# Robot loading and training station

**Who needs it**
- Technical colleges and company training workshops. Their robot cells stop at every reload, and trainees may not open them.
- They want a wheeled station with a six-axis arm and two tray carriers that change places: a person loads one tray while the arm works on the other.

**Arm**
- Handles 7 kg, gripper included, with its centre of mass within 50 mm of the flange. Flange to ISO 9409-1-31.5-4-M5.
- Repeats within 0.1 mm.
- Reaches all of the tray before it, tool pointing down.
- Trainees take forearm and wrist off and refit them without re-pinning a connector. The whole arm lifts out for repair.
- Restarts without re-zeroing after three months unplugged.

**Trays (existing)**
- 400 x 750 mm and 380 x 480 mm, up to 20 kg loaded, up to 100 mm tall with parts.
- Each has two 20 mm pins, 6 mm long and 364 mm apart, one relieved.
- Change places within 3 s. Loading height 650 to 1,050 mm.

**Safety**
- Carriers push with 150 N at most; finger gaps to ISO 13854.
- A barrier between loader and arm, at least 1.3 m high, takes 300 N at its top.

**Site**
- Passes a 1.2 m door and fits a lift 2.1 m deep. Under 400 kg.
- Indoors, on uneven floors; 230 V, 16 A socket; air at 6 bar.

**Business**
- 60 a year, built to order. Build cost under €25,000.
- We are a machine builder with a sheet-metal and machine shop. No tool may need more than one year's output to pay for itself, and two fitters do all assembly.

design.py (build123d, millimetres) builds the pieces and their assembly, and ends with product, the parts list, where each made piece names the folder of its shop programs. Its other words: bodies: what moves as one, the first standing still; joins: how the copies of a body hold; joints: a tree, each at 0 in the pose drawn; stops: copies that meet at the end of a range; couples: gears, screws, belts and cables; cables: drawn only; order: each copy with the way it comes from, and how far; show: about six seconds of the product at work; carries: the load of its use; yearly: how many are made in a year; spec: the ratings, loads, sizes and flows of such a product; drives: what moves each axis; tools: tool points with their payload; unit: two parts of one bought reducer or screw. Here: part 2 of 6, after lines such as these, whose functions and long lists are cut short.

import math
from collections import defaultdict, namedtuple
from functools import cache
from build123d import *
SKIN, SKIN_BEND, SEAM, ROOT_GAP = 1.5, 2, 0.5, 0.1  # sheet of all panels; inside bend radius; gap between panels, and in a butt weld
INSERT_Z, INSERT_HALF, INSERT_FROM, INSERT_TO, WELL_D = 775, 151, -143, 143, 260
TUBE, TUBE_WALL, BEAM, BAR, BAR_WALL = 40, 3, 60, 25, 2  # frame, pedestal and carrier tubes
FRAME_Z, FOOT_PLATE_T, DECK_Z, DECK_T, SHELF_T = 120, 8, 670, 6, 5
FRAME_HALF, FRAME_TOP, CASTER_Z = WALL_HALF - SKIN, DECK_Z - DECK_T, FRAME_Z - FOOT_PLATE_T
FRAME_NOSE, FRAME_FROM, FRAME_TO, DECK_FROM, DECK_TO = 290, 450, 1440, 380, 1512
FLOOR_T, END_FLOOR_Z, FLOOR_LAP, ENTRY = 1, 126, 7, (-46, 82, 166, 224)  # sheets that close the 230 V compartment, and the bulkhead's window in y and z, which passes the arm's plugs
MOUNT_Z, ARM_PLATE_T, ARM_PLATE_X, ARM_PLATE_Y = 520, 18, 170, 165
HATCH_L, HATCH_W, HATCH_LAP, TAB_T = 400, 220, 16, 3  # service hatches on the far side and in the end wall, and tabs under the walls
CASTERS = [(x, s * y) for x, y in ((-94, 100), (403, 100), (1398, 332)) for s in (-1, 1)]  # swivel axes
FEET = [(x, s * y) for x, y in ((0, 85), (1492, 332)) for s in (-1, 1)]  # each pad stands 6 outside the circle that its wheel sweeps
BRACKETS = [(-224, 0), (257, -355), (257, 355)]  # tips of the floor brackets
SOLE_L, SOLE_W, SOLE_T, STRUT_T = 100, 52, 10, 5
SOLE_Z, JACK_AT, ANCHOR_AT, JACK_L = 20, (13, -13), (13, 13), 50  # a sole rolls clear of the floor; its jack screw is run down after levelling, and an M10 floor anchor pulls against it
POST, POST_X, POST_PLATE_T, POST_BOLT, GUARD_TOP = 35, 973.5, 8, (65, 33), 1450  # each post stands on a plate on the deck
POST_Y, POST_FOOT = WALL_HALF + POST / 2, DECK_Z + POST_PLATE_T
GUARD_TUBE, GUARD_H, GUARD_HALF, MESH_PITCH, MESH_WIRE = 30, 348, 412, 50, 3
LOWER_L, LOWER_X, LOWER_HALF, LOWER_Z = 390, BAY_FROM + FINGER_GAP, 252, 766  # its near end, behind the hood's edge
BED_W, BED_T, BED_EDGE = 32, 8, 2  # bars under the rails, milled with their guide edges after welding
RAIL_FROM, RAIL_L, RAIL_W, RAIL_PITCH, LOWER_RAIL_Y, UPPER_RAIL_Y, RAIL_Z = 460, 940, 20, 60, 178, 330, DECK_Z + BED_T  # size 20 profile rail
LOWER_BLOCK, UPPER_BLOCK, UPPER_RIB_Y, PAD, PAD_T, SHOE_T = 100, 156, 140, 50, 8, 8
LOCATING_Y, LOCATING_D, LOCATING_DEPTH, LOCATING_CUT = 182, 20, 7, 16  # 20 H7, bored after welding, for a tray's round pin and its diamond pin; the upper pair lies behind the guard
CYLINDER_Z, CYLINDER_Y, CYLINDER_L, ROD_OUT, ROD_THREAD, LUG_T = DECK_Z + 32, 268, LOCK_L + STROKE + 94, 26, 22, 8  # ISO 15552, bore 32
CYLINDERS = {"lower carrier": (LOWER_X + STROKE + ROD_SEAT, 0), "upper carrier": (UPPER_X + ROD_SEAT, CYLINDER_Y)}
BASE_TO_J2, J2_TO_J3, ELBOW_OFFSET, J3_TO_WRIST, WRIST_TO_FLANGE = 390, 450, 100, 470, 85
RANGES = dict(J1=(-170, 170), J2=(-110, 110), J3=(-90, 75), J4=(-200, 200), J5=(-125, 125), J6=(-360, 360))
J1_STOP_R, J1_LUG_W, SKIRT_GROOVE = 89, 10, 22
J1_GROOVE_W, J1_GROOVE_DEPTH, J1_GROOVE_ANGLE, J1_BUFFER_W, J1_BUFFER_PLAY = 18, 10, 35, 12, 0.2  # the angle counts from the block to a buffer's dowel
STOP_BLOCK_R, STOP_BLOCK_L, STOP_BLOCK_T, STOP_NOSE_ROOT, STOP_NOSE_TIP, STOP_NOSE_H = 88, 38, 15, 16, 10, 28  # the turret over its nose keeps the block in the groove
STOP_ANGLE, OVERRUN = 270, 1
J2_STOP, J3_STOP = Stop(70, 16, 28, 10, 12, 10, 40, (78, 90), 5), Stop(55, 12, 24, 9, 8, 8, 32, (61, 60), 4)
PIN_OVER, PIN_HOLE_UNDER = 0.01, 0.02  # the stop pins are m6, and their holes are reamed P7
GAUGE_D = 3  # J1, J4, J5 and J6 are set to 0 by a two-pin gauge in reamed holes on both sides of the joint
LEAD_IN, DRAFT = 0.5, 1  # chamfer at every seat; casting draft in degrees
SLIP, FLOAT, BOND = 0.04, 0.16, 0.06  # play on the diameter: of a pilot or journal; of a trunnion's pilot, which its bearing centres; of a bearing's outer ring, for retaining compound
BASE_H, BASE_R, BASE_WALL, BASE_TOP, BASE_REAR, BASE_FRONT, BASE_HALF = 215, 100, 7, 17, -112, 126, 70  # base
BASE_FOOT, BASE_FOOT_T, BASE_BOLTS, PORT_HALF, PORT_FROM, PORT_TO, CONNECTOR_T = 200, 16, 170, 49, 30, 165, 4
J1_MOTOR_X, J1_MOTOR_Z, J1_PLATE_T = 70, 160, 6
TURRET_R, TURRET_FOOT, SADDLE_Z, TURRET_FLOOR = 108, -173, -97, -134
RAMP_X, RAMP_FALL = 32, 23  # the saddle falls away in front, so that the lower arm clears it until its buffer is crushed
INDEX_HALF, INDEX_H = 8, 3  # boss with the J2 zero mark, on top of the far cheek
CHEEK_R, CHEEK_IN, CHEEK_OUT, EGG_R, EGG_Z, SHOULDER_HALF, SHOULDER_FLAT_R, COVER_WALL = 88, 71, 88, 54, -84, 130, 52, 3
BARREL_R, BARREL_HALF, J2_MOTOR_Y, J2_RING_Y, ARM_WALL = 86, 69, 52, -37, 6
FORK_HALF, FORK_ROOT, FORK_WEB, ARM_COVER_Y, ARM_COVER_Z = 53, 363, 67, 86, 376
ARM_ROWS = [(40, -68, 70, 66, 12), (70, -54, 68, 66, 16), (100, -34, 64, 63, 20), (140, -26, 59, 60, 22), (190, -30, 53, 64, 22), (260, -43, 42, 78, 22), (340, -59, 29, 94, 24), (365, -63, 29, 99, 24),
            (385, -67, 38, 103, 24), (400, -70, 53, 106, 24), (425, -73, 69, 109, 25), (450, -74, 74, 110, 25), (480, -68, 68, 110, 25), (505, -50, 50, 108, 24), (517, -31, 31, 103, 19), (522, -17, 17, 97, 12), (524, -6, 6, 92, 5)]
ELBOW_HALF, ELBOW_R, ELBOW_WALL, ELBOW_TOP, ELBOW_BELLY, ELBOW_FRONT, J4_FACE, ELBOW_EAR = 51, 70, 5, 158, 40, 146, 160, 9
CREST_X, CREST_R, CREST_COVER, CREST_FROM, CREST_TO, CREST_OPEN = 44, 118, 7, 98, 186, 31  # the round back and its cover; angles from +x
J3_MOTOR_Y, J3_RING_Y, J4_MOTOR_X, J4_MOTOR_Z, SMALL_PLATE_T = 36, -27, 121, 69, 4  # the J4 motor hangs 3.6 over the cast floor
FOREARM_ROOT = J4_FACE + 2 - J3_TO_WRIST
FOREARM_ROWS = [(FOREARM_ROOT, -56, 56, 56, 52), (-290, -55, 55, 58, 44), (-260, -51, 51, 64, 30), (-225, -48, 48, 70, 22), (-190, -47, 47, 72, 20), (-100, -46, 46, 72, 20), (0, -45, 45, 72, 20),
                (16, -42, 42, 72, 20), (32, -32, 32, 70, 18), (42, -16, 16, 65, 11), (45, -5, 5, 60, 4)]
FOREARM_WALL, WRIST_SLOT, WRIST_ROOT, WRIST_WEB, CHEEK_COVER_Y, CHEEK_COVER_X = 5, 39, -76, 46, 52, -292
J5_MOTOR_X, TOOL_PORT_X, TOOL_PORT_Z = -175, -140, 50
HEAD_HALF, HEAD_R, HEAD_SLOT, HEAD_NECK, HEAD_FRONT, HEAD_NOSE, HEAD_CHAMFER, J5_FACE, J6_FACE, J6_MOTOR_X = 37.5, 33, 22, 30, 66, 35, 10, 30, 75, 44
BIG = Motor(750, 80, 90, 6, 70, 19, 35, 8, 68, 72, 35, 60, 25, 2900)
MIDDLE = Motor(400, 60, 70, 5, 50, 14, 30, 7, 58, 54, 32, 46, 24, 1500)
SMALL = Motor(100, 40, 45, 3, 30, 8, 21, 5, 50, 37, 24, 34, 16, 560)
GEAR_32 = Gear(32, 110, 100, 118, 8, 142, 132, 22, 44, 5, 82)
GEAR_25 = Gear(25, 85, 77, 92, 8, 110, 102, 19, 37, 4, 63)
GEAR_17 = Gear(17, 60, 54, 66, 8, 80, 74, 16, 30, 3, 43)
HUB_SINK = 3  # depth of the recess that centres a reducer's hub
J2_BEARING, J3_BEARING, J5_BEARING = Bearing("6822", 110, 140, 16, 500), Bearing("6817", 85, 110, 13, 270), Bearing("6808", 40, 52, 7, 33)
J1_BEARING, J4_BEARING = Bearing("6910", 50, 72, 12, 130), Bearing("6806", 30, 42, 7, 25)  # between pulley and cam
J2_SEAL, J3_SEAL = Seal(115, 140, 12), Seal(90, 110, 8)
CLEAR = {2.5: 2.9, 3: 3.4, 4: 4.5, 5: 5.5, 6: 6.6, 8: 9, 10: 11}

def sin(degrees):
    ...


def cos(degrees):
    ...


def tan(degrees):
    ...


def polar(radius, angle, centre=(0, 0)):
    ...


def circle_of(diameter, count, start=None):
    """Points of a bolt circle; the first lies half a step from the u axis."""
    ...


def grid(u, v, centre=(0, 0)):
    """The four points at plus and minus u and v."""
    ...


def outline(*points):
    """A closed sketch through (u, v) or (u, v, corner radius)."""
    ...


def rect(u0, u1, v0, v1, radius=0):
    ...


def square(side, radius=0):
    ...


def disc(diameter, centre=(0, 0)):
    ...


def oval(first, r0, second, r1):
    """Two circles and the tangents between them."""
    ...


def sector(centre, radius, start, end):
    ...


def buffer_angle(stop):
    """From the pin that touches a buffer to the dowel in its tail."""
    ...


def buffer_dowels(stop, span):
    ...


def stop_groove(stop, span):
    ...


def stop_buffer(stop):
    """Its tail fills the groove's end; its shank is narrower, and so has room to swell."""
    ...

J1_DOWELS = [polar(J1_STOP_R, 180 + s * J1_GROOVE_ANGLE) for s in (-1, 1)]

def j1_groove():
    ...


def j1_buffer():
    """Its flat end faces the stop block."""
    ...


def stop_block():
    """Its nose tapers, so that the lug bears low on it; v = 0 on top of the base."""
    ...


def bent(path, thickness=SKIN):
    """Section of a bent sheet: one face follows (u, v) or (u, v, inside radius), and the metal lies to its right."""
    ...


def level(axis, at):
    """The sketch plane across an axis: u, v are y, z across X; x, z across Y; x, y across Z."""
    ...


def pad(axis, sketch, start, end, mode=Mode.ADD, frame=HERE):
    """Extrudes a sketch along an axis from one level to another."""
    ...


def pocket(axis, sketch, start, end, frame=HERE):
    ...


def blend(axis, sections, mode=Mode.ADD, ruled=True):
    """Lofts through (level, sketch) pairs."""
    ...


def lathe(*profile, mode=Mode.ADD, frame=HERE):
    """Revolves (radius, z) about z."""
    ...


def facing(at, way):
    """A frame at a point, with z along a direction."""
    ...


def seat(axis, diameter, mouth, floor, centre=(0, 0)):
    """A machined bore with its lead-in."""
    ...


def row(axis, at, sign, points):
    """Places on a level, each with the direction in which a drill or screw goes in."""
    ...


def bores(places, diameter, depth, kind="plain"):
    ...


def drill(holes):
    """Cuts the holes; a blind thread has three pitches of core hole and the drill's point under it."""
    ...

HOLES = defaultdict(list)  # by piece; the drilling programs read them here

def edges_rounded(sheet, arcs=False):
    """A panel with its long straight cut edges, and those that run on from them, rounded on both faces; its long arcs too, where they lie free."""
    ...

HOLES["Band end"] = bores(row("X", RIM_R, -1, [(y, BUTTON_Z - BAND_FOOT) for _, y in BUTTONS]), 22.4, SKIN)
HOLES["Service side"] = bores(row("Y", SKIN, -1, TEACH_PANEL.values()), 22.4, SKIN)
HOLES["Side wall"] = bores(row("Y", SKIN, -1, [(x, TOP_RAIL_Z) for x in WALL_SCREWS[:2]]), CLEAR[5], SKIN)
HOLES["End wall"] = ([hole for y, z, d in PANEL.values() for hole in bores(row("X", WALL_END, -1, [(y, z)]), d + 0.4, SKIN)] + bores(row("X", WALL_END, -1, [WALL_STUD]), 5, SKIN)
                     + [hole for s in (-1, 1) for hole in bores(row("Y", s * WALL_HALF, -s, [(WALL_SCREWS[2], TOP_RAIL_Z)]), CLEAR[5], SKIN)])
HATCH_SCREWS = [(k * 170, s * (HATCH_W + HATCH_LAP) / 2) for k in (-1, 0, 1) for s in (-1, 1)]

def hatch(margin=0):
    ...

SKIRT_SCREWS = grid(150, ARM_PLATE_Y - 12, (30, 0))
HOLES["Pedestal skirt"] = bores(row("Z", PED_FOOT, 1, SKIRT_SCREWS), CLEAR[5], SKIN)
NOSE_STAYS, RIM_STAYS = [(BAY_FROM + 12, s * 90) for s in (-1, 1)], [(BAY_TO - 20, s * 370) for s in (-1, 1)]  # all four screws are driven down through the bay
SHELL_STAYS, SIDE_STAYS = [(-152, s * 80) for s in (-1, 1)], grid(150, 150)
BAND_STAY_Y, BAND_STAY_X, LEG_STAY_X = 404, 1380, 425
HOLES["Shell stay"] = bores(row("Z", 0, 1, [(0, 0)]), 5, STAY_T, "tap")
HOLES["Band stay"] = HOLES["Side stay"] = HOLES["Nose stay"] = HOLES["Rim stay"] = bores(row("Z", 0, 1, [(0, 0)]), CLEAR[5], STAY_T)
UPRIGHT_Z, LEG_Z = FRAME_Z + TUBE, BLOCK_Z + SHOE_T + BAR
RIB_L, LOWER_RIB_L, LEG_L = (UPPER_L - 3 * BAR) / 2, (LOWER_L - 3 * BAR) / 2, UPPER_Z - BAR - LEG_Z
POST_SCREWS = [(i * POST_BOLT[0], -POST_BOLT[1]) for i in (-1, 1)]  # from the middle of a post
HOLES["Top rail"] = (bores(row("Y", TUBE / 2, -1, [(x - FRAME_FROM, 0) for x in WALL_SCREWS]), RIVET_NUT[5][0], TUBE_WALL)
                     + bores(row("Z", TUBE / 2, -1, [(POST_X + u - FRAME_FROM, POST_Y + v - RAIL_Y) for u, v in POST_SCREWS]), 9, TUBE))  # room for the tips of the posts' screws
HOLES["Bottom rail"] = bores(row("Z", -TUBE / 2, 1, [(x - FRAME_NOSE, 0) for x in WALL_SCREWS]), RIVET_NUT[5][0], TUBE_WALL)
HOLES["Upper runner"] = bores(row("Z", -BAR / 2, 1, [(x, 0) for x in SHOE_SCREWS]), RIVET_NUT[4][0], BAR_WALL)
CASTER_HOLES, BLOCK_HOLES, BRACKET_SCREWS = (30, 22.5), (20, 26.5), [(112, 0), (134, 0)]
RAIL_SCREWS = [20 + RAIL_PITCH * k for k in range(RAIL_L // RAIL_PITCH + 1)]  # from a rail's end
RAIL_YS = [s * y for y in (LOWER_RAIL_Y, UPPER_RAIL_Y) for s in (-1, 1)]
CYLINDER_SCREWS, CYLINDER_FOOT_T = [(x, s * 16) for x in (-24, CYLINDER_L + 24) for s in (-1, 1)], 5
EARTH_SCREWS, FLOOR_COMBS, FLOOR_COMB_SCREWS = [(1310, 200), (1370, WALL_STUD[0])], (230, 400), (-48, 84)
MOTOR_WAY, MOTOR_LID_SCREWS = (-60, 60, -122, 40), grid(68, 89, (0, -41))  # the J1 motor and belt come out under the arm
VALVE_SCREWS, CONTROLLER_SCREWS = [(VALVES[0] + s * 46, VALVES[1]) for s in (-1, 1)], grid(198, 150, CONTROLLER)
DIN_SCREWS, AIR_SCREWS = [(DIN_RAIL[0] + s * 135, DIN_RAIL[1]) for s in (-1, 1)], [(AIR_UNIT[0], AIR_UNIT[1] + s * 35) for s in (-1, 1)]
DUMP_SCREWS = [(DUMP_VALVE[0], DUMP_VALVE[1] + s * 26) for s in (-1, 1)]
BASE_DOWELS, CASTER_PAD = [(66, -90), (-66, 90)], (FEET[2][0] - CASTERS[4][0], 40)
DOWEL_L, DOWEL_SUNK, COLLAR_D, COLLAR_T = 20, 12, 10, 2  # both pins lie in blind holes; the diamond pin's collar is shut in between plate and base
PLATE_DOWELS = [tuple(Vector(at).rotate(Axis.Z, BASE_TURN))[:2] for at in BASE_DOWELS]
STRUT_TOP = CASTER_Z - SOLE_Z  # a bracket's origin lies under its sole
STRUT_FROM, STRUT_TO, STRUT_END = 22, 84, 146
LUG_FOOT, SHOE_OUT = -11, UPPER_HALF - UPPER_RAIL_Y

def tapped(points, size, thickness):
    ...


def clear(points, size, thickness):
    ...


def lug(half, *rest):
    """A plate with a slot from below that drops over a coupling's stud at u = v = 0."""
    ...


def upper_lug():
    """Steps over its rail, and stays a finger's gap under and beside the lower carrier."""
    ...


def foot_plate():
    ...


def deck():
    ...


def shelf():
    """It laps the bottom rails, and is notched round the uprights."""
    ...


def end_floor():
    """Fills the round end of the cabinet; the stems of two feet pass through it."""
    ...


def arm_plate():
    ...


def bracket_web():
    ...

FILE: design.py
PLATES = {
    "Foot plate": (foot_plate, FOOT_PLATE_T),
    "Caster pad": (lambda: rect(-42, CASTER_PAD[0] + 14, -CASTER_PAD[1], CASTER_PAD[1], 10), FOOT_PLATE_T),
    "Arm plate": (arm_plate, ARM_PLATE_T),
    "Deck": (deck, DECK_T),
    "Shelf": (shelf, SHELF_T),
    "Floor sheet": (lambda: rect(FRAME_FROM - 1, POST_X, TUBE - FLOOR_LAP - FRAME_HALF, FRAME_HALF - TUBE + FLOOR_LAP, 2), FLOOR_T),
    "End floor": (end_floor, FLOOR_T),
    "Bulkhead": (lambda: rect(TUBE - FRAME_HALF, FRAME_HALF - TUBE, UPRIGHT_Z, FRAME_TOP - TUBE, 2) - rect(*ENTRY, 5), FLOOR_T),
    "Bracket sole": (lambda: rect(0, SOLE_L, -SOLE_W / 2, SOLE_W / 2, 3), SOLE_T),
    "Bracket web": (bracket_web, STRUT_T),
    "Motor lid": (lambda: rect(*(edge + s * HATCH_LAP for edge, s in zip(MOTOR_WAY, (-1, 1, -1, 1))), 8), SKIN),
    "Service lid": (lambda: hatch(HATCH_LAP), SKIN),
    "Wall tab": (lambda: rect(-12, 12, -12, TUBE / 2), TAB_T),
    "Post plate": (lambda: rect(-80, 80, -42, POST / 2 + 6, 5), POST_PLATE_T),
    "Post cap": (lambda: square(POST, 3), 2),
    "Rim ledge": (lambda: rect(-12, 12, -30, 0, 2), 10),
    "Well cover": (lambda: rect(INSERT_FROM + 2, INSERT_TO - 2, SEAM / 2, INSERT_HALF - 4, 2) - disc(WELL_D), SKIN),
    "Guard spacer": (lambda: square(20, 2), POST_Y - POST / 2 - GUARD_HALF),
    "Carrier pad": (lambda: square(PAD, 1), PAD_T),
    "Locating pad": (lambda: square(PAD, 1) - disc(LOCATING_CUT), PAD_T),
    "Corner pad": (lambda: rect(-19, 19, -BAR / 2, BAR / 2, 1), PAD_T),
    "Carrier panel": (lambda: rect(0, RIB_L, 0, LEG_L), 2),
    "Carrier gusset": (lambda: outline((0, 0), (45, 0), (45, 3), (3, 45), (0, 45)), 4),
    "Upper shoe": (lambda: rect(-45, 45, -36, SHOE_OUT, 3), SHOE_T),
    "Lower shoe": (lambda: rect(-32, 32, -38, 38, 3), SHOE_T),
    "Upper lug": (upper_lug, LUG_T),
    "Lower lug": (lambda: lug(20, *((u, LOWER_Z - CYLINDER_Z - 4, 3) for u in (20, -20))), LUG_T)}
HOLES["Foot plate"] = (tapped([p for c in CASTERS[:4] for p in grid(*CASTER_HOLES, c)] + [(x + u, y + v) for x, y in BRACKETS for u, v in BRACKET_SCREWS], 6, FOOT_PLATE_T) + tapped(FEET[:2], 12, FOOT_PLATE_T)
                       + tapped(SKIRT_SCREWS + [(LEG_STAY_X, s * BAND_STAY_Y) for s in (-1, 1)], 5, FOOT_PLATE_T) + tapped([(x, y) for x in FLOOR_COMBS for y in FLOOR_COMB_SCREWS], 4, FOOT_PLATE_T))
HOLES["Caster pad"] = tapped(grid(*CASTER_HOLES), 6, FOOT_PLATE_T) + tapped([(CASTER_PAD[0], 0)], 12, FOOT_PLATE_T)
HOLES["Arm plate"] = tapped(grid(BASE_BOLTS / 2, BASE_BOLTS / 2), 10, ARM_PLATE_T) + bores(row("Z", ARM_PLATE_T, -1, PLATE_DOWELS), 8, DOWEL_SUNK, "pin") + bores(row("Z", ARM_PLATE_T, -1, SHELL_STAYS), CLEAR[5], ARM_PLATE_T, "drill")
HOLES["Arm plate"] += tapped(SIDE_STAYS + MOTOR_LID_SCREWS, 5, ARM_PLATE_T)
HOLES["Motor lid"], HOLES["Service lid"] = clear(MOTOR_LID_SCREWS, 5, SKIN), clear(HATCH_SCREWS, 4, SKIN)
HOLES["Wall tab"], HOLES["Post plate"] = clear([(0, 0)], 5, TAB_T), bores(row("Z", POST_PLATE_T, -1, POST_SCREWS), 7, POST_PLATE_T, "drill")
HOLES["Deck"] = (tapped(RIM_STAYS + NOSE_STAYS + [(BAND_STAY_X, s * BAND_STAY_Y) for s in (-1, 1)], 5, DECK_T)
                 + tapped([(x + u, y + v) for x, y in CYLINDERS.values() for u, v in CYLINDER_SCREWS] + [(POST_X + u, s * (POST_Y + v)) for u, v in POST_SCREWS for s in (-1, 1)], 6, DECK_T)
                 + bores(row("Z", DECK_T, -1, [(RAIL_FROM + x, y) for x in RAIL_SCREWS for y in RAIL_YS]), 6, DECK_T))  # run-out for the taps in the rail beds
HOLES["Rail bed"] = tapped([(x, 0) for x in RAIL_SCREWS], 5, BED_T)
HOLES["Shelf"] = tapped(CONTROLLER_SCREWS + DIN_SCREWS + AIR_SCREWS + DUMP_SCREWS + VALVE_SCREWS + EARTH_SCREWS, 5, SHELF_T)
HOLES["Bracket sole"] = tapped([JACK_AT], 10, SOLE_T) + clear([ANCHOR_AT], 10, SOLE_T)
HOLES["Bracket strut"] = bores(row("Z", STRUT_TOP, -1, BRACKET_SCREWS), CLEAR[6], STRUT_T)
# The shoes have wide holes, which take up what the carriers move in welding.
HOLES["Upper shoe"] = bores(row("Z", SHOE_T, -1, grid(*BLOCK_HOLES)), 7, SHOE_T, "drill") + bores(row("Z", SHOE_T, -1, [(s * 25, SHOE_OUT - BAR / 2) for s in (-1, 1)]), CLEAR[4], SHOE_T, "drill")
HOLES["Lower shoe"] = bores(row("Z", 0, 1, grid(*BLOCK_HOLES)), 7, SHOE_T, "drill")


def make_plate(name):
    shape, thickness = PLATES[name]
    with BuildPart() as plate:
        pad("Z", shape(), 0, thickness)
        drill(HOLES[name])
    return plate.part


def make_rounded_plate(name):
    return edges_rounded(make_plate(name))


def make_locating_pad():
    with BuildPart() as plate:
        add(make_plate("Locating pad"))
        seat("Z", LOCATING_D, PAD_T, PAD_T - LOCATING_DEPTH)
    return plate.part


def make_rail_bed():
    with BuildPart() as bed:
        pad("X", rect(-BED_W / 2, BED_W / 2, 0, BED_T + BED_EDGE), 0, RAIL_L)
        pocket("X", rect(-BED_W, RAIL_W / 2, BED_T, BED_T + BED_EDGE), 0, RAIL_L)
        drill(HOLES["Rail bed"])
    return bed.part


def make_bracket_strut():
    with BuildPart() as strut:
        pad("Y", bent([(SOLE_L - 5, SOLE_T), (STRUT_FROM, SOLE_T, 6), (STRUT_TO, STRUT_TOP, 6), (STRUT_END, STRUT_TOP)], STRUT_T), -20, 20)
        drill(HOLES["Bracket strut"])
    return strut.part


# ---------------------------------------------------------------- arm castings
def smooth(rows, count):
    """Rows at even steps, on curves that pass through the given ones and never overshoot them."""
    steps = [math.hypot(b[0] - a[0], max(abs(v - u) for u, v in zip(a[1:4], b[1:4]))) for a, b in zip(rows, rows[1:])]
    rates = [[(v - u) / h for u, v in zip(a, b)] for a, b, h in zip(rows, rows[1:], steps)]
    slopes = [rates[0], *([2 * p * q / (p + q) if p * q > 0 else 0 for p, q in zip(a, b)] for a, b in zip(rates, rates[1:])), rates[-1]]
    out = []
    for i in range(count):
        s, k = i * sum(steps) / (count - 1), 0
        while k < len(steps) - 1 and s > steps[k]:
            s, k = s - steps[k], k + 1
        t, h = s / steps[k], steps[k]
        out.append([(1 + 2 * t) * (1 - t) ** 2 * a + t * (1 - t) ** 2 * h * p + t * t * (3 - 2 * t) * b + t * t * (t - 1) * h * q for a, b, p, q in zip(rows[k], rows[k + 1], slopes[k], slopes[k + 1])])
    return out


def link_section(axis, low, high, half, radius, ridge=False):
    """A rounded box whose two sides across y are slightly crowned, which gives the casting its draft; on the pattern they meet in a ridge."""
    middle, side, slope = (low + high) / 2, (high - low) / 2, 3 * DRAFT
    radius = min(radius, 0.96 * side - half * tan(slope / 2) / 2 - 1)
    straight = half - radius
    crown = min(straight * tan(slope / 2), side - radius - 0.5)
    centre = side - crown - radius * cos(slope)
    ring = [(side + 0.15 * crown * ridge, 0), (side - crown, straight + radius * sin(slope)), polar(radius, 45, (centre, straight)), (centre, half)]

    def point(k, i, j):
        u, v = middle + i * ring[k][0], j * ring[k][1]
        return (u, v) if axis == "Z" else (v, u)
    edges = []
    for i in (1, -1):
        crest = point(1, i, -i), point(0, i, i), point(1, i, i)
        edges += [Edge.make_three_point_arc(point(3, i, -i), point(2, i, -i), crest[0]), *([Edge.make_line(*crest[:2]), Edge.make_line(*crest[1:])] if ridge else [Edge.make_three_point_arc(*crest)]),
                  Edge.make_three_point_arc(point(1, i, i), point(2, i, i), point(3, i, i)), Edge.make_line(point(3, i, i), point(3, -i, i))]
    return Face(Wire(edges))


@cache
def link_body(axis, wall=0, ridge=False):
    """The lofted skin of the lower arm ("Z") or the forearm ("X"), or the room inside a wall."""
    given, centre, count = (ARM_ROWS, J2_TO_J3, 34) if axis == "Z" else (FOREARM_ROWS, 0, 26)
    rows, tip, sections = smooth(given, count), given[-1][0] - centre, []
    for k, (at, low, high, half, radius) in enumerate(rows):
        if at > centre:
            at, low, high = centre + (at - centre) * (1 - wall / tip), low * (1 - wall / tip), high * (1 - wall / tip)
        else:
            a, b = rows[max(k - 1, 0)], rows[k + 1]
            low, high = (v + s * wall * math.hypot(1, (b[i] - a[i]) / (b[0] - a[0])) for v, s, i in ((low, 1, 1), (high, -1, 2)))
        sections.append((at, link_section(axis, low, high, half - wall, max(radius - wall, 3), ridge)))
    with BuildPart() as body:
        blend(axis, sections, ruled=False)
    return body.part


def drafted(sketch_of, half, mode=Mode.ADD):
    """A body across y that narrows by the draft from its middle; sketch_of(inset) gives its outline."""
    blend("Y", [(-half, sketch_of(half * tan(DRAFT))), (0, sketch_of(0)), (half, sketch_of(half * tan(DRAFT)))], mode)


def hub_screws(gear):
    """Twelve of the reducer's sixteen holes; a motor's corners cover the rest."""
    return [at for k, at in enumerate(circle_of(gear.hub_circle, 16, 0)) if k % 4 != 2]


def flange_screws(gear):
    return circle_of(gear.flange_circle, 12)


def motor_screws(motor, centre=(0, 0)):
    points = circle_of(motor.circle, 4)
    return [(centre[0] + u, centre[1] + v) for u, v in (points[::2] if motor is SMALL else points)]


# Base: origin on the mounting face. The J1 motor hangs in its front and the connectors sit in its back
SOCKET_HALF, SOCKET_V = 30, 80  # size 10 B bulkhead housings, 57 wide over their levers; the plate's screws lie clear of these
J1_FEET, CONNECTOR_SCREWS = grid(27, 46, (J1_MOTOR_X, 0)), [(s * (PORT_HALF + 7.5), z) for s in (-1, 1) for z in (PORT_FROM - 7, SOCKET_V, PORT_TO)]
BASE_CEILING, J1_PAD_D, SPOT_D, SPOT_DEPTH = BASE_H - BASE_TOP, 16, 18, 2
J1_PAD_Z = BASE_CEILING - 2  # four faced pads carry the motor's bracket
J1_GROOVE_FLOOR = BASE_H - J1_GROOVE_DEPTH
HOLES["Arm base"] = (bores(row("Z", BASE_H - HUB_SINK, -1, hub_screws(GEAR_32)), CLEAR[5], BASE_TOP - HUB_SINK) + bores(row("Z", BASE_H, -1, J1_FEET), 5, BASE_H - J1_PAD_Z, "tap")
                     + bores(row("Z", 0, 1, grid(BASE_BOLTS / 2, BASE_BOLTS / 2)), CLEAR[10], BASE_FOOT_T) + bores(row("Z", 0, 1, BASE_DOWELS), 8, DOWEL_L - DOWEL_SUNK, "pin")
                     + bores(row("Z", 0, 1, BASE_DOWELS[1:]), COLLAR_D + 1, COLLAR_T + 0.1, "flat")
                     + bores(row("X", BASE_REAR, 1, CONNECTOR_SCREWS), 4, 12, "tap") + bores(row("X", BASE_REAR, 1, [(0, BASE_H - 8)]), GAUGE_D, 5, "pin")
                     + bores(row("Z", J1_GROOVE_FLOOR, -1, J1_DOWELS), 4, J1_GROOVE_FLOOR - BASE_CEILING, "ream") + bores(row("Z", BASE_CEILING, 1, hub_screws(GEAR_32)), SPOT_D, SPOT_DEPTH, "flat"))


def base_plan(inset, rear=0):
    with BuildSketch() as plan:
        add(disc(2 * (BASE_R - inset)))
        add(rect(BASE_REAR - 1.6 + max(inset, 1.6 * inset) + rear, BASE_FRONT - inset, inset - BASE_HALF, BASE_HALF - inset, 12 - inset))
        fillet([v for v in plan.vertices() if abs(abs(v.Y) - BASE_HALF + inset) < 0.01 and abs(v.X) < 85], 10)
    return plan.sketch


def base_skin(stock=0):
    with BuildPart() as base:
        blend("Z", [(z, base_plan((z - BASE_H) * tan(DRAFT))) for z in (-stock, BASE_H + stock)])
        blend("Z", [(z, square(BASE_FOOT + 10 - 2 * z * tan(DRAFT), 14)) for z in (-stock, BASE_FOOT_T)])
    return base.part


def base_room(z):
    """The back wall is thicker, for the connector plate's threads."""
    return base_plan(BASE_WALL + (z - BASE_H) * tan(DRAFT), 4)


def base_port():
    return rect(-PORT_HALF, PORT_HALF, PORT_FROM, PORT_TO, 8)


def make_arm_base():
    with BuildPart() as base:
        add(base_skin())
        blend("Z", [(z, base_room(z)) for z in (0, BASE_CEILING)], Mode.SUBTRACT)
        pocket("X", base_port(), BASE_REAR - 10, -90)
        pocket("Z", rect(BASE_REAR - 10, BASE_REAR, -100, 100), 0, BASE_H)
        seat("Z", GEAR_32.hub, BASE_H, BASE_H - HUB_SINK)
        seat("Z", J1_BEARING.outside + BOND, BASE_H - HUB_SINK, BASE_CEILING)
        pad("Z", Sketch([disc(J1_PAD_D, at) for at in J1_FEET]), J1_PAD_Z, BASE_CEILING)
        pocket("Z", j1_groove(), BASE_H, J1_GROOVE_FLOOR)
        drill(HOLES["Arm base"])
    return base.part


# Turret: origin on J2. Both cheeks are alike; the harness crosses under the saddle and leaves by a window.
SHOULDER_SCREWS = [(-61, 50), (61, 50), (-62, -50), (62, -50), (0, -117)]
TUNNEL_FROM, TUNNEL_TO, TUNNEL_IN, TUNNEL_OUT, TUNNEL_FRONT, J1_HOLE = TURRET_FLOOR + 13, SADDLE_Z - 7, 8, 32, 56, 44
HOLES["Turret"] = (bores(row("Z", TURRET_FLOOR, 1, [at for at in flange_screws(GEAR_32) if at[0] < TUNNEL_FRONT]), 5, TUNNEL_FROM - TURRET_FLOOR, "tap")
                   + bores(row("Z", TURRET_FLOOR, 1, [at for at in flange_screws(GEAR_32) if at[0] > TUNNEL_FRONT]), 5, 10, "blind"))
for s in (-1, 1):
    HOLES["Turret"] += bores(row("Y", s * CHEEK_OUT, -s, flange_screws(GEAR_32)), 5, 11, "blind") + bores(row("Y", s * CHEEK_OUT, -s, SHOULDER_SCREWS), 4, 9, "blind")
SHOULDER_COMB_Z, SHOULDER_COMB_SCREWS = -82, (-38, 38)
HOLES["Turret"] += bores(row("Y", -CHEEK_OUT, 1, [(x, SHOULDER_COMB_Z) for x in SHOULDER_COMB_SCREWS]), 4, 7, "blind")
HOLES["Turret"] += (bores(row("Y", CHEEK_OUT, -1, [polar(J2_STOP.radius, STOP_ANGLE)]), J2_STOP.pin - PIN_HOLE_UNDER, CHEEK_OUT - CHEEK_IN, "ream")
                    + bores(row("Y", CHEEK_OUT, -1, [polar(*J2_STOP.zero)]), J2_STOP.gauge, CHEEK_OUT - CHEEK_IN, "ream") + bores(row("Y", TURRET_R, -1, [(0, TURRET_FOOT + 8)]), GAUGE_D, 9, "ream")
                    + bores(row("Z", CHEEK_R + INDEX_H, -1, [(0, (CHEEK_IN + CHEEK_OUT) / 2)]), GAUGE_D, 3, "pin"))


def egg(inset=0, swell=0):
    return oval((0, 0), CHEEK_R - inset, (0, EGG_Z), EGG_R - inset + swell)


@cache
def turret_skin():
    """The outside, with the slot between the cheeks still filled."""
    with BuildPart() as turret:
        lathe((0, TURRET_FOOT), (TURRET_R, TURRET_FOOT), (TURRET_R, SADDLE_Z - 25, 120), (TURRET_R - 10, SADDLE_Z + 35), (0, SADDLE_Z + 35))
        blend("Y", [(y, egg((abs(y) - CHEEK_OUT) * tan(1.5 * DRAFT), min(0.8 * (CHEEK_OUT - abs(y)), 24))) for y in (-CHEEK_OUT, -78, -68, -58, 0, 58, 68, 78, CHEEK_OUT)])
        blend("Y", [(y, rect(-INDEX_HALF - draft, INDEX_HALF + draft, CHEEK_R - 8, CHEEK_R + INDEX_H - 0.2 + draft, 2)) for y, draft in ((CHEEK_IN - 3, 20 * tan(DRAFT)), (CHEEK_OUT, 0))])
    return turret.part


def saddle_ramp():
    return outline((RAMP_X - 22, SADDLE_Z + 17), (RAMP_X, SADDLE_Z), (135, SADDLE_Z - (135 - RAMP_X) * tan(RAMP_FALL)), (135, -60), (RAMP_X - 22, -60))


@cache
def turret_slot():
    with BuildPart() as slot:
        pad("X", outline((-CHEEK_IN, 130), (-CHEEK_IN, SADDLE_Z, 22), (CHEEK_IN, SADDLE_Z, 22), (CHEEK_IN, 130)), -135, 135)
        pad("Y", disc(2 * BARREL_R + 6), -CHEEK_IN, CHEEK_IN)
        pad("Y", saddle_ramp(), -CHEEK_IN, CHEEK_IN)  # the lower arm dips here when it reaches down
    return slot.part


@cache
def turret_room():
    with BuildPart() as room:
        pad("Z", disc(2 * 78) & rect(-80, TUNNEL_FRONT, -80, 80), TUNNEL_FROM, TUNNEL_TO)
        pocket("Y", Pos(0, TUNNEL_TO - SADDLE_Z) * saddle_ramp(), -80, 80)
        for s in (-1, 1):
            pad("Y", rect(*sorted((s * TUNNEL_IN, s * TUNNEL_OUT)), TUNNEL_FROM, TUNNEL_TO, 5), -CHEEK_OUT - 35, CHEEK_OUT + 35)
        pad("Z", disc(J1_HOLE), TURRET_FLOOR - 5, TUNNEL_FROM)
        inner, outer = J1_STOP_R - SKIRT_GROOVE / 2, J1_STOP_R + SKIRT_GROOVE / 2
        lathe((inner, TURRET_FOOT - 25), (outer, TURRET_FOOT - 25), (outer, TURRET_FLOOR - 8, 5), (inner, TURRET_FLOOR - 8, 5))
        pocket("Z", rect(-J1_LUG_W / 2, J1_LUG_W / 2, -outer - 1, 1 - inner), TURRET_FOOT, TURRET_FLOOR)
    return room.part


def make_turret():
    with BuildPart() as turret:
        add(turret_skin())
        add(turret_slot(), mode=Mode.SUBTRACT)
        add(turret_room(), mode=Mode.SUBTRACT)
        seat("Z", GEAR_32.flange, TURRET_FOOT, TURRET_FLOOR)
        for s in (-1, 1):
            pocket("Y", egg(-1), s * CHEEK_OUT, s * 120)
            seat("Y", GEAR_32.pilot, s * CHEEK_OUT, s * (CHEEK_IN - 1))
        drill(HOLES["Turret"])
    return turret.part


# Lower arm: origin on J2, z toward J3. The J2 motor lies in its barrel.
ARM_COVER_SCREWS = [(-61, J2_TO_J3 + 20), (0, J2_TO_J3 + 64), (63, J2_TO_J3 + 10), (-55, 392), (31, 392)]
AT_J3 = [(u, v + J2_TO_J3) for u, v in flange_screws(GEAR_25)]
J2_SEAT = J2_SEAL.width + J2_BEARING.width - BARREL_HALF
HOLES["Lower arm"] = bores(row("Y", BARREL_HALF - HUB_SINK, -1, hub_screws(GEAR_32)), CLEAR[5], BARREL_HALF - HUB_SINK - J2_MOTOR_Y) + bores(row("Y", BARREL_HALF - HUB_SINK, -1, motor_screws(BIG)), 6, BARREL_HALF - HUB_SINK - J2_MOTOR_Y, "tap")
for s in (-1, 1):
    HOLES["Lower arm"] += bores(row("Y", s * FORK_WEB, -s, AT_J3), 4, FORK_WEB - FORK_HALF, "tap") + bores(row("Y", s * ARM_COVER_Y, -s, ARM_COVER_SCREWS), 4, 9, "blind")
ELBOW_COMB_Z, ELBOW_COMB_SCREWS = 384, (-39, 9)
ELBOW_COMB_HOLES = bores(row("Y", -FORK_WEB, 1, [(x, ELBOW_COMB_Z) for x in ELBOW_COMB_SCREWS]), 4, 7, "blind")
J2_GROOVE_FLOOR, J3_GROOVE_FLOOR = BARREL_HALF - J2_STOP.depth, ELBOW_HALF - J3_STOP.depth
HOLES["Lower arm"] += (ELBOW_COMB_HOLES + bores(row("Y", BARREL_HALF, -1, [polar(*J2_STOP.zero)]), J2_STOP.gauge, 5, "pin")
                       + bores(row("Y", J2_GROOVE_FLOOR, -1, buffer_dowels(J2_STOP, RANGES["J2"])), 4, J2_GROOVE_FLOOR - J2_MOTOR_Y, "ream")
                       + bores(row("Y", FORK_WEB, -1, [polar(J3_STOP.radius, STOP_ANGLE, (0, J2_TO_J3))]), J3_STOP.pin - PIN_HOLE_UNDER, FORK_WEB - FORK_HALF, "ream")
                       + bores(row("Y", FORK_WEB, -1, [polar(*J3_STOP.zero, (0, J2_TO_J3))]), J3_STOP.gauge, FORK_WEB - FORK_HALF, "ream"))


def lower_arm_skin(ridge=False):
    with BuildPart() as arm:
        add(link_body("Z", 0, ridge))
        drafted(lambda inset: disc(2 * (BARREL_R + 0.6 - inset)), BARREL_HALF)
    return arm.part


def lower_arm_room(stock=0):
    with BuildPart() as room:
        add(link_body("Z", ARM_WALL))
        pocket("X", rect(-FORK_WEB, FORK_WEB, FORK_ROOT - ARM_WALL, 600), -100, 100)
        pocket("Y", disc(2 * 80), -100, 100)
        pocket("Y", disc(2 * (BARREL_R - 1)), J2_MOTOR_Y, 100)  # the motor's wall runs on behind the stop groove
        pad("Y", disc(2 * 80) - [disc(44, polar(90, a)) for a in (210, 330)], J2_RING_Y, J2_MOTOR_Y)  # two ribs feed the bearing's ring from the risers
        for s in (-1, 1):
            for at in ARM_COVER_SCREWS:
                pocket("Y", disc(13, at), s * FORK_WEB, s * (ARM_COVER_Y + stock))
    return room.part

def arm_cover_zone(side, stock=0):
    pocket("X", rect(*sorted((side * (ARM_COVER_Y + stock), side * 130)), ARM_COVER_Z + stock, 600), -100, 100)


def fork_slot():
    with BuildPart() as slot:
        pad("X", rect(-FORK_HALF, FORK_HALF, FORK_ROOT, J2_TO_J3 + 100, 5), -100, 100)
    return slot.part


def make_lower_arm():
    with BuildPart() as arm:
        add(lower_arm_skin())
        add(lower_arm_room(), mode=Mode.SUBTRACT)
        add(fork_slot(), mode=Mode.SUBTRACT)
        for s in (-1, 1):
            arm_cover_zone(s)
            seat("Y", GEAR_25.pilot, s * FORK_WEB, s * FORK_HALF, (0, J2_TO_J3))
        seat("Y", GEAR_32.hub, BARREL_HALF, BARREL_HALF - HUB_SINK)
        pocket("Y", disc(BIG.pilot), J2_MOTOR_Y, BARREL_HALF)
        seat("Y", J2_BEARING.outside + BOND, -BARREL_HALF, J2_SEAT)
        pocket("Y", disc(J2_BEARING.outside - 8), J2_SEAT, J2_RING_Y)
        pocket("Y", stop_groove(J2_STOP, RANGES["J2"]), BARREL_HALF, J2_GROOVE_FLOOR)
        drill(HOLES["Lower arm"])
    return arm.part


# Elbow housing: origin on J3, x along the forearm. It holds the J3 motor across and the J4 motor along.
CREST = (CREST_X, ELBOW_TOP - CREST_R)
CREST_SCREWS = [(angle, s * y) for angle, y in ((104, 24), (158, 40)) for s in (-1, 1)]
EYE_PLUG, FRONT_SCREWS, FRONT_DOWELS = (-14, 116), [(s * y, z) for y, z in ((37, 131), (39, 72)) for s in (-1, 1)], [(s * 43, ELBOW_OFFSET) for s in (-1, 1)]
FRONT_DOWEL_SUNK = 8  # a round dowel and a diamond pin locate the elbow front
J3_SEAT = J3_SEAL.width + J3_BEARING.width - ELBOW_HALF
J3_RING_R = ELBOW_R - 3  # the motor's wall and the bearing's ring run into the skin
EYE_BOSS_R, EYE_BOSS_END = 9, (-17, 126)  # so do the bosses behind the plugs


def crest_row(radius):
    return [(Vector(polar(radius, a, CREST)[0], y, polar(radius, a, CREST)[1]), Vector(-cos(a), 0, -sin(a))) for a, y in CREST_SCREWS]


HOLES["Elbow housing"] = (bores(row("Y", ELBOW_HALF - HUB_SINK, -1, hub_screws(GEAR_25)), CLEAR[4], ELBOW_HALF - HUB_SINK - J3_MOTOR_Y) + bores(row("Y", ELBOW_HALF - HUB_SINK, -1, motor_screws(MIDDLE)), 5, ELBOW_HALF - HUB_SINK - J3_MOTOR_Y, "tap")
                          + bores(row("X", ELBOW_FRONT, -1, FRONT_SCREWS), 5, 11, "blind") + bores(row("X", ELBOW_FRONT, -1, FRONT_DOWELS), 4, FRONT_DOWEL_SUNK, "pin") + bores(crest_row(CREST_R - CREST_COVER), 4, 7, "blind"))
for s in (-1, 1):
    HOLES["Elbow housing"] += bores(row("Y", s * ELBOW_HALF, -s, [EYE_PLUG]), 12, 6, "flat") + bores(row("Y", s * (ELBOW_HALF - 6), -s, [EYE_PLUG]), 5, 7, "blind")
HOLES["Elbow housing"] += bores(row("Y", ELBOW_HALF, -1, [polar(*J3_STOP.zero)]), J3_STOP.gauge, 5, "pin")
HOLES["Elbow housing"] += bores(row("Y", J3_GROOVE_FLOOR, -1, buffer_dowels(J3_STOP, RANGES["J3"])), 4, J3_GROOVE_FLOOR - J3_MOTOR_Y, "ream")


def nose_section(inset=0, belly=ELBOW_BELLY, ear=0):
    """The eight-sided section of the elbow's nose, in y and z."""
    w, top, foot, lean = ELBOW_HALF - inset, ELBOW_TOP - inset, belly + inset, inset * 0.6
    under, over, r = w - 24 + lean, w - 19 + lean, 10 - inset
    half = [(under, foot + under * tan(DRAFT), r), (w, foot + 28 - lean, r), (w, top - 30 + lean, r), (over, top - over * tan(DRAFT), r)]
    if ear:
        half[-1] = (w - 19 * (30 + ear) / 30, top + ear, 30)
    return outline((0, foot), *half, *[(0, top)] * (not ear), *((-y, z, r) for y, z, r in half[::-1]))


def elbow_side(inset):
    """The side outline: the boss round J3, the round back and the nose."""
    r, crest, top, belly, front = ELBOW_R - inset, CREST_R - inset, ELBOW_TOP - inset, ELBOW_BELLY + inset, ELBOW_FRONT + 30
    touch = math.degrees(math.atan2(CREST[1], CREST[0])) + math.degrees(math.acos((ELBOW_R - CREST_R) / math.hypot(*CREST)))
    waist = math.degrees(math.asin((ELBOW_BELLY - 20) / (ELBOW_R + 20)))
    hollow = polar(ELBOW_R + 20, waist)
    return Face(Wire([Edge.make_line((front, top), (CREST_X, top)), Edge.make_three_point_arc((CREST_X, top), polar(crest, 150, CREST), polar(crest, touch, CREST)), Edge.make_line(polar(crest, touch, CREST), polar(r, touch)),
                      Edge.make_three_point_arc(polar(r, touch), (0, -r), polar(r, waist)), Edge.make_three_point_arc(polar(r, waist), polar(20 + inset, 135, hollow), (hollow[0], belly)),
                      Edge.make_line((hollow[0], belly), (front, belly)), Edge.make_line((front, belly), (front, top))]))


@cache
def elbow_body(inset=0):
    """The skin, or the room inside a wall; both run on past the front."""
    with BuildPart() as nose_part:
        pad("X", nose_section(inset), 0, ELBOW_FRONT + 30)
        pad("X", nose_section(inset, -150), -100, 0)
        drafted(lambda draft: disc(2 * (ELBOW_R + 2 - inset - draft)), ELBOW_HALF - inset)
    with BuildPart() as body:
        edge, half = 6 - inset, ELBOW_HALF - inset
        extrude(level("Y", 0) * elbow_side(inset), amount=half, taper=DRAFT)
        fillet([e for e in body.edges() if abs(abs(e.center().Y) - half) < 0.01 and e.center().X < ELBOW_FRONT + 28], edge if inset == 0 else 3)
        mirror(about=Plane.XZ)
        add(nose_part.part, mode=Mode.INTERSECT)
    return body.part


def elbow_room():
    with BuildPart() as room:
        add(elbow_body(ELBOW_WALL))
        pocket("Y", disc(2 * J3_RING_R), J3_MOTOR_Y, 60)
        pocket("Y", disc(2 * J3_RING_R), J3_RING_Y, -60)
        pocket("Y", sector(CREST, 150, CREST_FROM - 5, CREST_TO + 5) - disc(2 * (CREST_R - CREST_COVER - 6), CREST), -60, 60)
        for y, z in FRONT_SCREWS + FRONT_DOWELS:
            pocket("X", oval((y, z), 6, (y * 1.25, ELBOW_OFFSET + (z - ELBOW_OFFSET) * 1.25), 8), ELBOW_FRONT - 20, ELBOW_FRONT + 30)
        for at, along in crest_row(CREST_R - CREST_COVER):
            pocket("Z", disc(13), 0, 14, frame=facing(at, along))
        for s in (-1, 1):
            pocket("Y", oval(EYE_PLUG, EYE_BOSS_R, EYE_BOSS_END, EYE_BOSS_R), s * (ELBOW_HALF - 19), s * 60)
        pad("Y", sector(CREST, CREST_R + 25, CREST_FROM + 12, CREST_TO - 8) - disc(180, CREST), -CREST_OPEN, CREST_OPEN)
    return room.part


def crest_zone():
    return sector(CREST, 150, CREST_FROM, CREST_TO) - disc(2 * (CREST_R - CREST_COVER), CREST)


def make_elbow_housing():
    with BuildPart() as elbow:
        add(elbow_body())
        add(elbow_room(), mode=Mode.SUBTRACT)
        pocket("Y", crest_zone(), -60, 60)
        pocket("X", square(400), ELBOW_FRONT, 300)
        seat("Y", GEAR_25.hub, ELBOW_HALF, ELBOW_HALF - HUB_SINK)
        pocket("Y", disc(MIDDLE.pilot), J3_MOTOR_Y, ELBOW_HALF)
        seat("Y", J3_BEARING.outside + BOND, -ELBOW_HALF, J3_SEAT)
        pocket("Y", disc(J3_BEARING.outside - 8), J3_SEAT, J3_RING_Y)
        pocket("Y", stop_groove(J3_STOP, RANGES["J3"]), ELBOW_HALF, J3_GROOVE_FLOOR)
        drill(HOLES["Elbow housing"])
    return elbow.part


J4_AXIS, J4_FEET = (0, ELBOW_OFFSET), grid(23.5, 10, (0, J4_MOTOR_Z - 1))
ELBOW_LINKS, ELBOW_LINK_X, ELBOW_LINK_Z = {"J5": 0, "J6": -14, "tool": -28}, 60, 112  # where the forearm's three runs unplug, under the elbow cover
ELBOW_RACK_SCREWS = [(ELBOW_LINKS["J6"] + s * 7, 136) for s in (-1, 1)]
PLATE_DEPTH = J4_FACE - ELBOW_FRONT
HOLES["Elbow front"] = (bores(row("X", J4_FACE - HUB_SINK, -1, [(u, v + ELBOW_OFFSET) for u, v in hub_screws(GEAR_17)]), CLEAR[3], PLATE_DEPTH - HUB_SINK) + bores(row("X", J4_FACE, -1, J4_FEET), 3, PLATE_DEPTH, "tap")
                        + bores(row("X", J4_FACE, -1, FRONT_SCREWS), CLEAR[5], PLATE_DEPTH) + bores(row("X", J4_FACE, -1, FRONT_SCREWS), 10, 6, "flat") + bores(row("X", J4_FACE, -1, FRONT_DOWELS), 4, PLATE_DEPTH, "ream")
                        + bores(row("Z", ELBOW_BELLY, 1, [(ELBOW_FRONT + PLATE_DEPTH / 2, 0)]), GAUGE_D, 5, "pin") + bores(row("X", ELBOW_FRONT, 1, ELBOW_RACK_SCREWS), 4, 7, "blind"))


def front_section():
    """The nose's section, with its upper bevels run on into a round ear."""
    return nose_section(ear=ELBOW_EAR)


def make_elbow_front():
    """Closes the elbow housing and carries the J4 reducer and motor."""
    with BuildPart() as plate:
        pad("X", front_section(), ELBOW_FRONT, J4_FACE)
        seat("X", GEAR_17.hub, J4_FACE, J4_FACE - HUB_SINK, J4_AXIS)
        seat("X", J4_BEARING.outside + SLIP, J4_FACE - HUB_SINK, ELBOW_FRONT, J4_AXIS)  # the bearing slides out with the forearm
        drill(HOLES["Elbow front"])
    return plate.part


# Forearm: origin on the wrist centre, x toward the flange, y along J5. The J5 motor lies across it.
CHEEK_SCREWS = [(-278, 0)] + [(x, s * z) for x, z in ((-225, 39), (-125, 38), (-30, 37)) for s in (-1, 1)]
J4_FLOOR = J4_FACE - HUB_SINK + GEAR_17.top - J3_TO_WRIST
J5_PILOT, J5_FLANGE, J5_CIRCLE, J5_HUB, J5_HUB_CIRCLE, J4_HOLE = 60, 74, 67, 50, 27, 16
J5_PLATE_SCREWS, TOOL_PORT_SCREWS, WINDOW = grid(18, 30, (J5_MOTOR_X, 0)), [(TOOL_PORT_X, s * 15) for s in (-1, 1)], (-262, -92, 24)
HOLES["Forearm"] = (bores(row("X", J4_FLOOR, 1, flange_screws(GEAR_17)), 3, 7, "blind") + bores(row("Y", WRIST_WEB, -1, J5_PLATE_SCREWS), 4, WRIST_WEB - WRIST_SLOT, "tap")
                    + bores(row("Z", TOOL_PORT_Z, -1, TOOL_PORT_SCREWS), 2.5, 9, "tap") + bores(row("Z", TOOL_PORT_Z, -1, [(TOOL_PORT_X, 0)]), 10, 9, "fine")
                    + bores(row("Z", FOREARM_ROWS[0][1], 1, [(FOREARM_ROOT + 8, 0)]) + row("Z", -45, 1, [(0, -(WRIST_SLOT + WRIST_WEB) / 2)]), GAUGE_D, 5, "pin"))
for s in (-1, 1):
    HOLES["Forearm"] += bores(row("Y", s * WRIST_WEB, -s, circle_of(J5_CIRCLE, 6, 0)), 3, WRIST_WEB - WRIST_SLOT, "tap") + bores(row("Y", s * CHEEK_COVER_Y, -s, CHEEK_SCREWS), 4, 7, "blind")
WRIST_COMB_X, WRIST_COMB_SCREWS = -86, (-10, 10)
HOLES["Forearm"] += bores(row("Y", -WRIST_WEB, 1, [(WRIST_COMB_X, z) for z in WRIST_COMB_SCREWS]), 4, WRIST_WEB - WRIST_SLOT, "tap")


def tool_port():
    return outline(*((TOOL_PORT_X + i * u, i * v, r) for i in (1, -1) for u, v, r in ((9, -24, 5), (9 + 24 * tan(2 * DRAFT), 0, 0), (9, 24, 5))))


def forearm_skin(ridge=False):
    with BuildPart() as forearm:
        add(link_body("X", 0, ridge))
        pad("Z", tool_port(), 43, TOOL_PORT_Z)
        blend("X", [(FOREARM_ROOT, disc(46, (0, 38))), (FOREARM_ROOT + 20, disc(46, (0, 38))), (FOREARM_ROOT + 32, disc(40, (0, 30)))])  # raised pad at the root
    return forearm.part


def forearm_room(stock=0):
    with BuildPart() as room:
        add(link_body("X", FOREARM_WALL))
        pocket("Z", rect(-400, J4_FLOOR + 13, -100, 100), -100, 100)
        pocket("Z", rect(WRIST_ROOT - 6, 100, -WRIST_WEB, WRIST_WEB), -100, 100)
        for s in (-1, 1):
            pocket("Y", rect(-400, 100, -100, 100) - rect(WINDOW[0], WINDOW[1], -WINDOW[2], WINDOW[2], 10), s * WRIST_SLOT, s * WRIST_WEB)
            for x, z in CHEEK_SCREWS[1:]:
                pocket("Y", oval((x, z), 5, (x, z * 1.3), 7), s * WRIST_SLOT, s * (CHEEK_COVER_Y + stock))
        pad("X", disc(J4_HOLE), J4_FLOOR - 1 - stock, J4_FLOOR + 14)
    return room.part


def wrist_slot():
    return rect(WRIST_ROOT, 100, -WRIST_SLOT, WRIST_SLOT, 20)


def cheek_cover_zone(side, stock=0):
    pocket("Z", rect(CHEEK_COVER_X + stock, 100, *sorted((side * (CHEEK_COVER_Y + stock), side * 100))), -100, 100)


def make_forearm():
    with BuildPart() as forearm:
        add(forearm_skin())
        add(forearm_room(), mode=Mode.SUBTRACT)
        pocket("Z", wrist_slot(), -100, 100)
        seat("X", GEAR_17.flange, FOREARM_ROOT, J4_FLOOR)
        for s in (-1, 1):
            cheek_cover_zone(s)
            seat("Y", J5_PILOT, s * WRIST_WEB, s * WRIST_SLOT)
        drill(HOLES["Forearm"])
    return forearm.part


# Wrist head: origin on the wrist centre, x toward the flange. The J6 motor lies between its two ears.
J6_BODY, J6_FLANGE, J6_CIRCLE, J6_HUB, TOOL_CIRCLE = 55, 68, 61, 42, 31.5
CAP_SCREWS, J5_HUB_SCREWS, J5_WAY, J5_SINK = [(13, 29), (-13, -29)], circle_of(J5_HUB_CIRCLE, 6, 0), J5_BEARING.outside - 6, 4
HOLES["Wrist head"] = (bores(row("Y", J5_FACE, -1, J5_HUB_SCREWS), CLEAR[5], J5_FACE - HEAD_SLOT) + bores(row("Y", HEAD_SLOT, 1, J5_HUB_SCREWS), 10, J5_SINK, "flat") + bores(row("Z", -HEAD_NOSE, 1, [(HEAD_NECK + 15, 0)]), GAUGE_D, 3, "pin")
                       + bores(row("X", HEAD_FRONT, -1, circle_of(J6_CIRCLE, 4)), 3, 7, "blind") + bores(row("X", HEAD_FRONT, -1, CAP_SCREWS), 3.4, HEAD_FRONT - HEAD_NECK) + bores(row("X", HEAD_FRONT, -1, CAP_SCREWS), 6, HEAD_FRONT - HEAD_NECK - 8, "flat"))


def head_side():
    return outline((HEAD_FRONT, -HEAD_NOSE), (HEAD_FRONT, HEAD_NOSE), (HEAD_NECK, HEAD_NOSE), (HEAD_NECK - 12, HEAD_R), (-HEAD_R, HEAD_R, HEAD_R), (-HEAD_R, -HEAD_R, HEAD_R), (HEAD_NECK - 12, -HEAD_R), (HEAD_NECK, -HEAD_NOSE))


def head_nose():
    a, b = HEAD_NOSE, HEAD_NOSE - HEAD_CHAMFER
    return outline(*((*p, 12) for p in ((a, -b), (a, b), (b, a), (-b, a), (-a, b), (-a, -b), (-b, -a), (b, -a))))


def make_wrist_head():
    with BuildPart() as head:
        pad("Y", head_side(), -HEAD_HALF, HEAD_HALF)
        pocket("X", square(100) - head_nose(), HEAD_NECK + 4, HEAD_FRONT)
        pocket("Z", rect(-50, HEAD_NECK, -HEAD_SLOT, HEAD_SLOT), -50, 50)
        seat("X", J6_BODY, HEAD_FRONT, HEAD_NECK)
        seat("Y", J5_HUB, HEAD_HALF, J5_FACE)
        seat("Y", J5_BEARING.outside + BOND, -HEAD_HALF, J5_BEARING.width - HEAD_HALF)
        pocket("Y", disc(J5_WAY), -HEAD_HALF, -HEAD_SLOT)
        drill(HOLES["Wrist head"])
    return head.part


# ---------------------------------------------------------------- turned pieces: (radius, z) of the outside and of the bore, both rising in z
FLANGE_T, TOOL_SCREWS = WRIST_TO_FLANGE - J6_FACE, [polar(TOOL_CIRCLE / 2, a) for a in (75, 105, 165, 195, 255, 285)]


def trunnion(flange, thickness, bore, *steps):
    """Carries the idle side of a joint; z = 0 where its flange seats, and the harness passes through it.
    steps: (diameter, z at its end) of pilot, seal track and journal. No shoulder touches the bearing, so the fork's width puts no thrust on it."""
    f, b, c, length = flange / 2, bore / 2, LEAD_IN, steps[-1][1]
    outside = [(f - c, -thickness), (f, c - thickness), (f, 0)]
    for d, end in steps:
        outside += [(d / 2, outside[-1][1]), (d / 2, end - c), (d / 2 - c, end)]
    return outside, [(b + 1, -thickness), (b, 1 - thickness), (b, length - 1), (b + 1, length)]


def cable_tube(flange, outside, bore, length):
    """Keeps the harness off a reducer's fast hollow shaft; z = 0 on the reducer's far face."""
    return [(outside / 2 - LEAD_IN, -length), (outside / 2, LEAD_IN - length), (outside / 2, -2), (flange / 2, -2), (flange / 2, 0)], [(bore / 2 + 0.5, -length), (bore / 2, 0.5 - length), (bore / 2, -0.5), (bore / 2 + 0.5, 0)]


TURNED = {
    "J2 trunnion": trunnion(GEAR_32.flange, 6, 100, (GEAR_32.pilot - FLOAT, CHEEK_OUT - CHEEK_IN), (J2_SEAL.shaft, CHEEK_OUT - BARREL_HALF + J2_SEAL.width - 0.5), (J2_BEARING.bore - SLIP, CHEEK_OUT + J2_SEAT)),
    "J3 trunnion": trunnion(GEAR_25.flange, 5, 76, (GEAR_25.pilot - FLOAT, FORK_WEB - FORK_HALF), (J3_SEAL.shaft, FORK_WEB - ELBOW_HALF + J3_SEAL.width - 0.5), (J3_BEARING.bore - SLIP, FORK_WEB + J3_SEAT)),
    "J5 trunnion": trunnion(J5_FLANGE, 4, 32, (J5_PILOT - FLOAT, WRIST_WEB - WRIST_SLOT), (J5_BEARING.bore - SLIP, WRIST_WEB - HEAD_HALF + J5_BEARING.width)),
    "J1 cable tube": cable_tube(54, 34, 28, 100),
    "J4 cable tube": cable_tube(32, 18.4, 15.6, 66),
    # ISO 9409-1-31.5-4-M5: boss 40 h8, recess 20 H7, four M5 and a 5 H7 pin hole; z = 0 on the J6 reducer's output
    "Tool flange": ([(24.5, -2), (25, -1.5), (25, 3.5), (24.5, 4), (20, 4), (20, FLANGE_T - LEAD_IN), (20 - LEAD_IN, FLANGE_T)],
                    [(J6_HUB / 2 + LEAD_IN, -2), (J6_HUB / 2, -1.5), (J6_HUB / 2, 0), (4, 0), (4, FLANGE_T - 6), (10, FLANGE_T - 6), (10, FLANGE_T - LEAD_IN), (10 + LEAD_IN, FLANGE_T)])}
HOLES["J2 trunnion"] = bores(row("Z", -6, 1, flange_screws(GEAR_32)), CLEAR[5], 6)
HOLES["J3 trunnion"] = bores(row("Z", -5, 1, flange_screws(GEAR_25)), CLEAR[4], 5)
HOLES["J5 trunnion"] = bores(row("Z", -4, 1, circle_of(J5_CIRCLE, 6, 0)), CLEAR[3], 4)
HOLES["Tool flange"] = (bores(row("Z", FLANGE_T, -1, circle_of(TOOL_CIRCLE, 4)), 5, FLANGE_T, "tap") + bores(row("Z", FLANGE_T, -1, [(TOOL_CIRCLE / 2, 0)]), 5, FLANGE_T, "ream")
                        + bores(row("Z", FLANGE_T, -1, TOOL_SCREWS), CLEAR[3], FLANGE_T) + bores(row("Z", FLANGE_T, -1, TOOL_SCREWS), 6, 4, "flat"))


def make_turned(name):
    outside, bore = TURNED[name]
    with BuildPart() as piece:
        lathe(*outside, *bore[::-1])
        drill(HOLES[name])
    return piece.part


# ---------------------------------------------------------------- motor brackets and plates; slots let the belts be tensioned
def motor_plate(shape, motor, fixings, size, way):
    with BuildSketch() as plate:
        add(shape)
        add(disc(motor.pilot + 0.3), mode=Mode.SUBTRACT)
        add(slots(fixings, size, way), mode=Mode.SUBTRACT)
    return plate.sketch


def slots(fixings, size, way):
    return [oval((u - way[0], v - way[1]), CLEAR[size] / 2, (u + way[0], v + way[1]), CLEAR[size] / 2) for u, v in fixings]


# A plate with two legs along y, in one piece, which leads the motor's heat into the link; the belt runs out between the legs.
Bracket = namedtuple("Bracket", "shape motor thickness height gap fixings screw travel")
BRACKET_OF = {"J1 motor plate": Bracket(rect(-54, 54, -42, 42, 5), BIG, J1_PLATE_T, J1_PAD_Z - J1_MOTOR_Z, 78, [(y, x - J1_MOTOR_X) for x, y in J1_FEET], 5, 1.5),
              "J4 motor plate": Bracket(outline((-19.5, 18), (-27.5, 13), (-27.5, -14), (-21.5, -20), (21.5, -20), (27.5, -14), (27.5, 13), (19.5, 18)), SMALL, SMALL_PLATE_T, ELBOW_FRONT - J4_MOTOR_X, 39,
                                        [(y, z - J4_MOTOR_Z) for y, z in J4_FEET], 3, 1)}


def make_motor_bracket(name):
    shape, motor, thickness, height, gap, fixings, screw, travel = BRACKET_OF[name]
    with BuildPart() as bracket:
        pad("Z", motor_plate(shape, motor, fixings, screw, (0, travel)), 0, height)
        pocket("Z", rect(-gap / 2, gap / 2, -100, 100), thickness, height)
        drill(HOLES[name])
    return bracket.part


SOCKETS, SOCKET_SCREWS, SOCKET_CUT = {"J1 to J3": (-SOCKET_HALF, SOCKET_V), "J4 to J6": (SOCKET_HALF, SOCKET_V)}, grid(16, 41.5), (17.5, 33)
BOARD_AT, BOARD_POSTS, LEAD_WAYS, LEAD_WAY_D, ARM_EARTH = (0, 165), grid(27, 19), [(s * 39, 147) for s in (-1, 1)], 8, (0, 152)
# Behind the sockets every run unplugs in a rack, which is reached from under the arm: its place on the connector plate
BASE_LINKS = {name: (s * SOCKET_HALF, SOCKET_V + v) for s, column in ((-1, {"J3": -24, "J1": -8, "J2": 8}), (1, {"J5": -24, "J6": -8, "J4": 8, "tool": 24})) for name, v in column.items()}
BASE_RACK_H, BASE_RACK_SCREWS = 38, [(0, SOCKET_V + s * 40) for s in (-1, 1)]
for name, stop in (("J2 buffer", J2_STOP), ("J3 buffer", J3_STOP)):
    PLATES[name] = (lambda stop=stop: stop_buffer(stop), stop.thick)
    HOLES[name] = bores(row("Z", stop.thick, -1, [polar(stop.radius, buffer_angle(stop))]), 3.9, stop.thick, "drill")
PLATES["J1 buffer"], PLATES["J1 stop block"] = (j1_buffer, J1_GROOVE_DEPTH), (stop_block, STOP_BLOCK_T)
HOLES["J1 buffer"] = bores(row("Z", J1_GROOVE_DEPTH, -1, [polar(J1_STOP_R, J1_GROOVE_ANGLE)]), 3.9, J1_GROOVE_DEPTH, "drill")
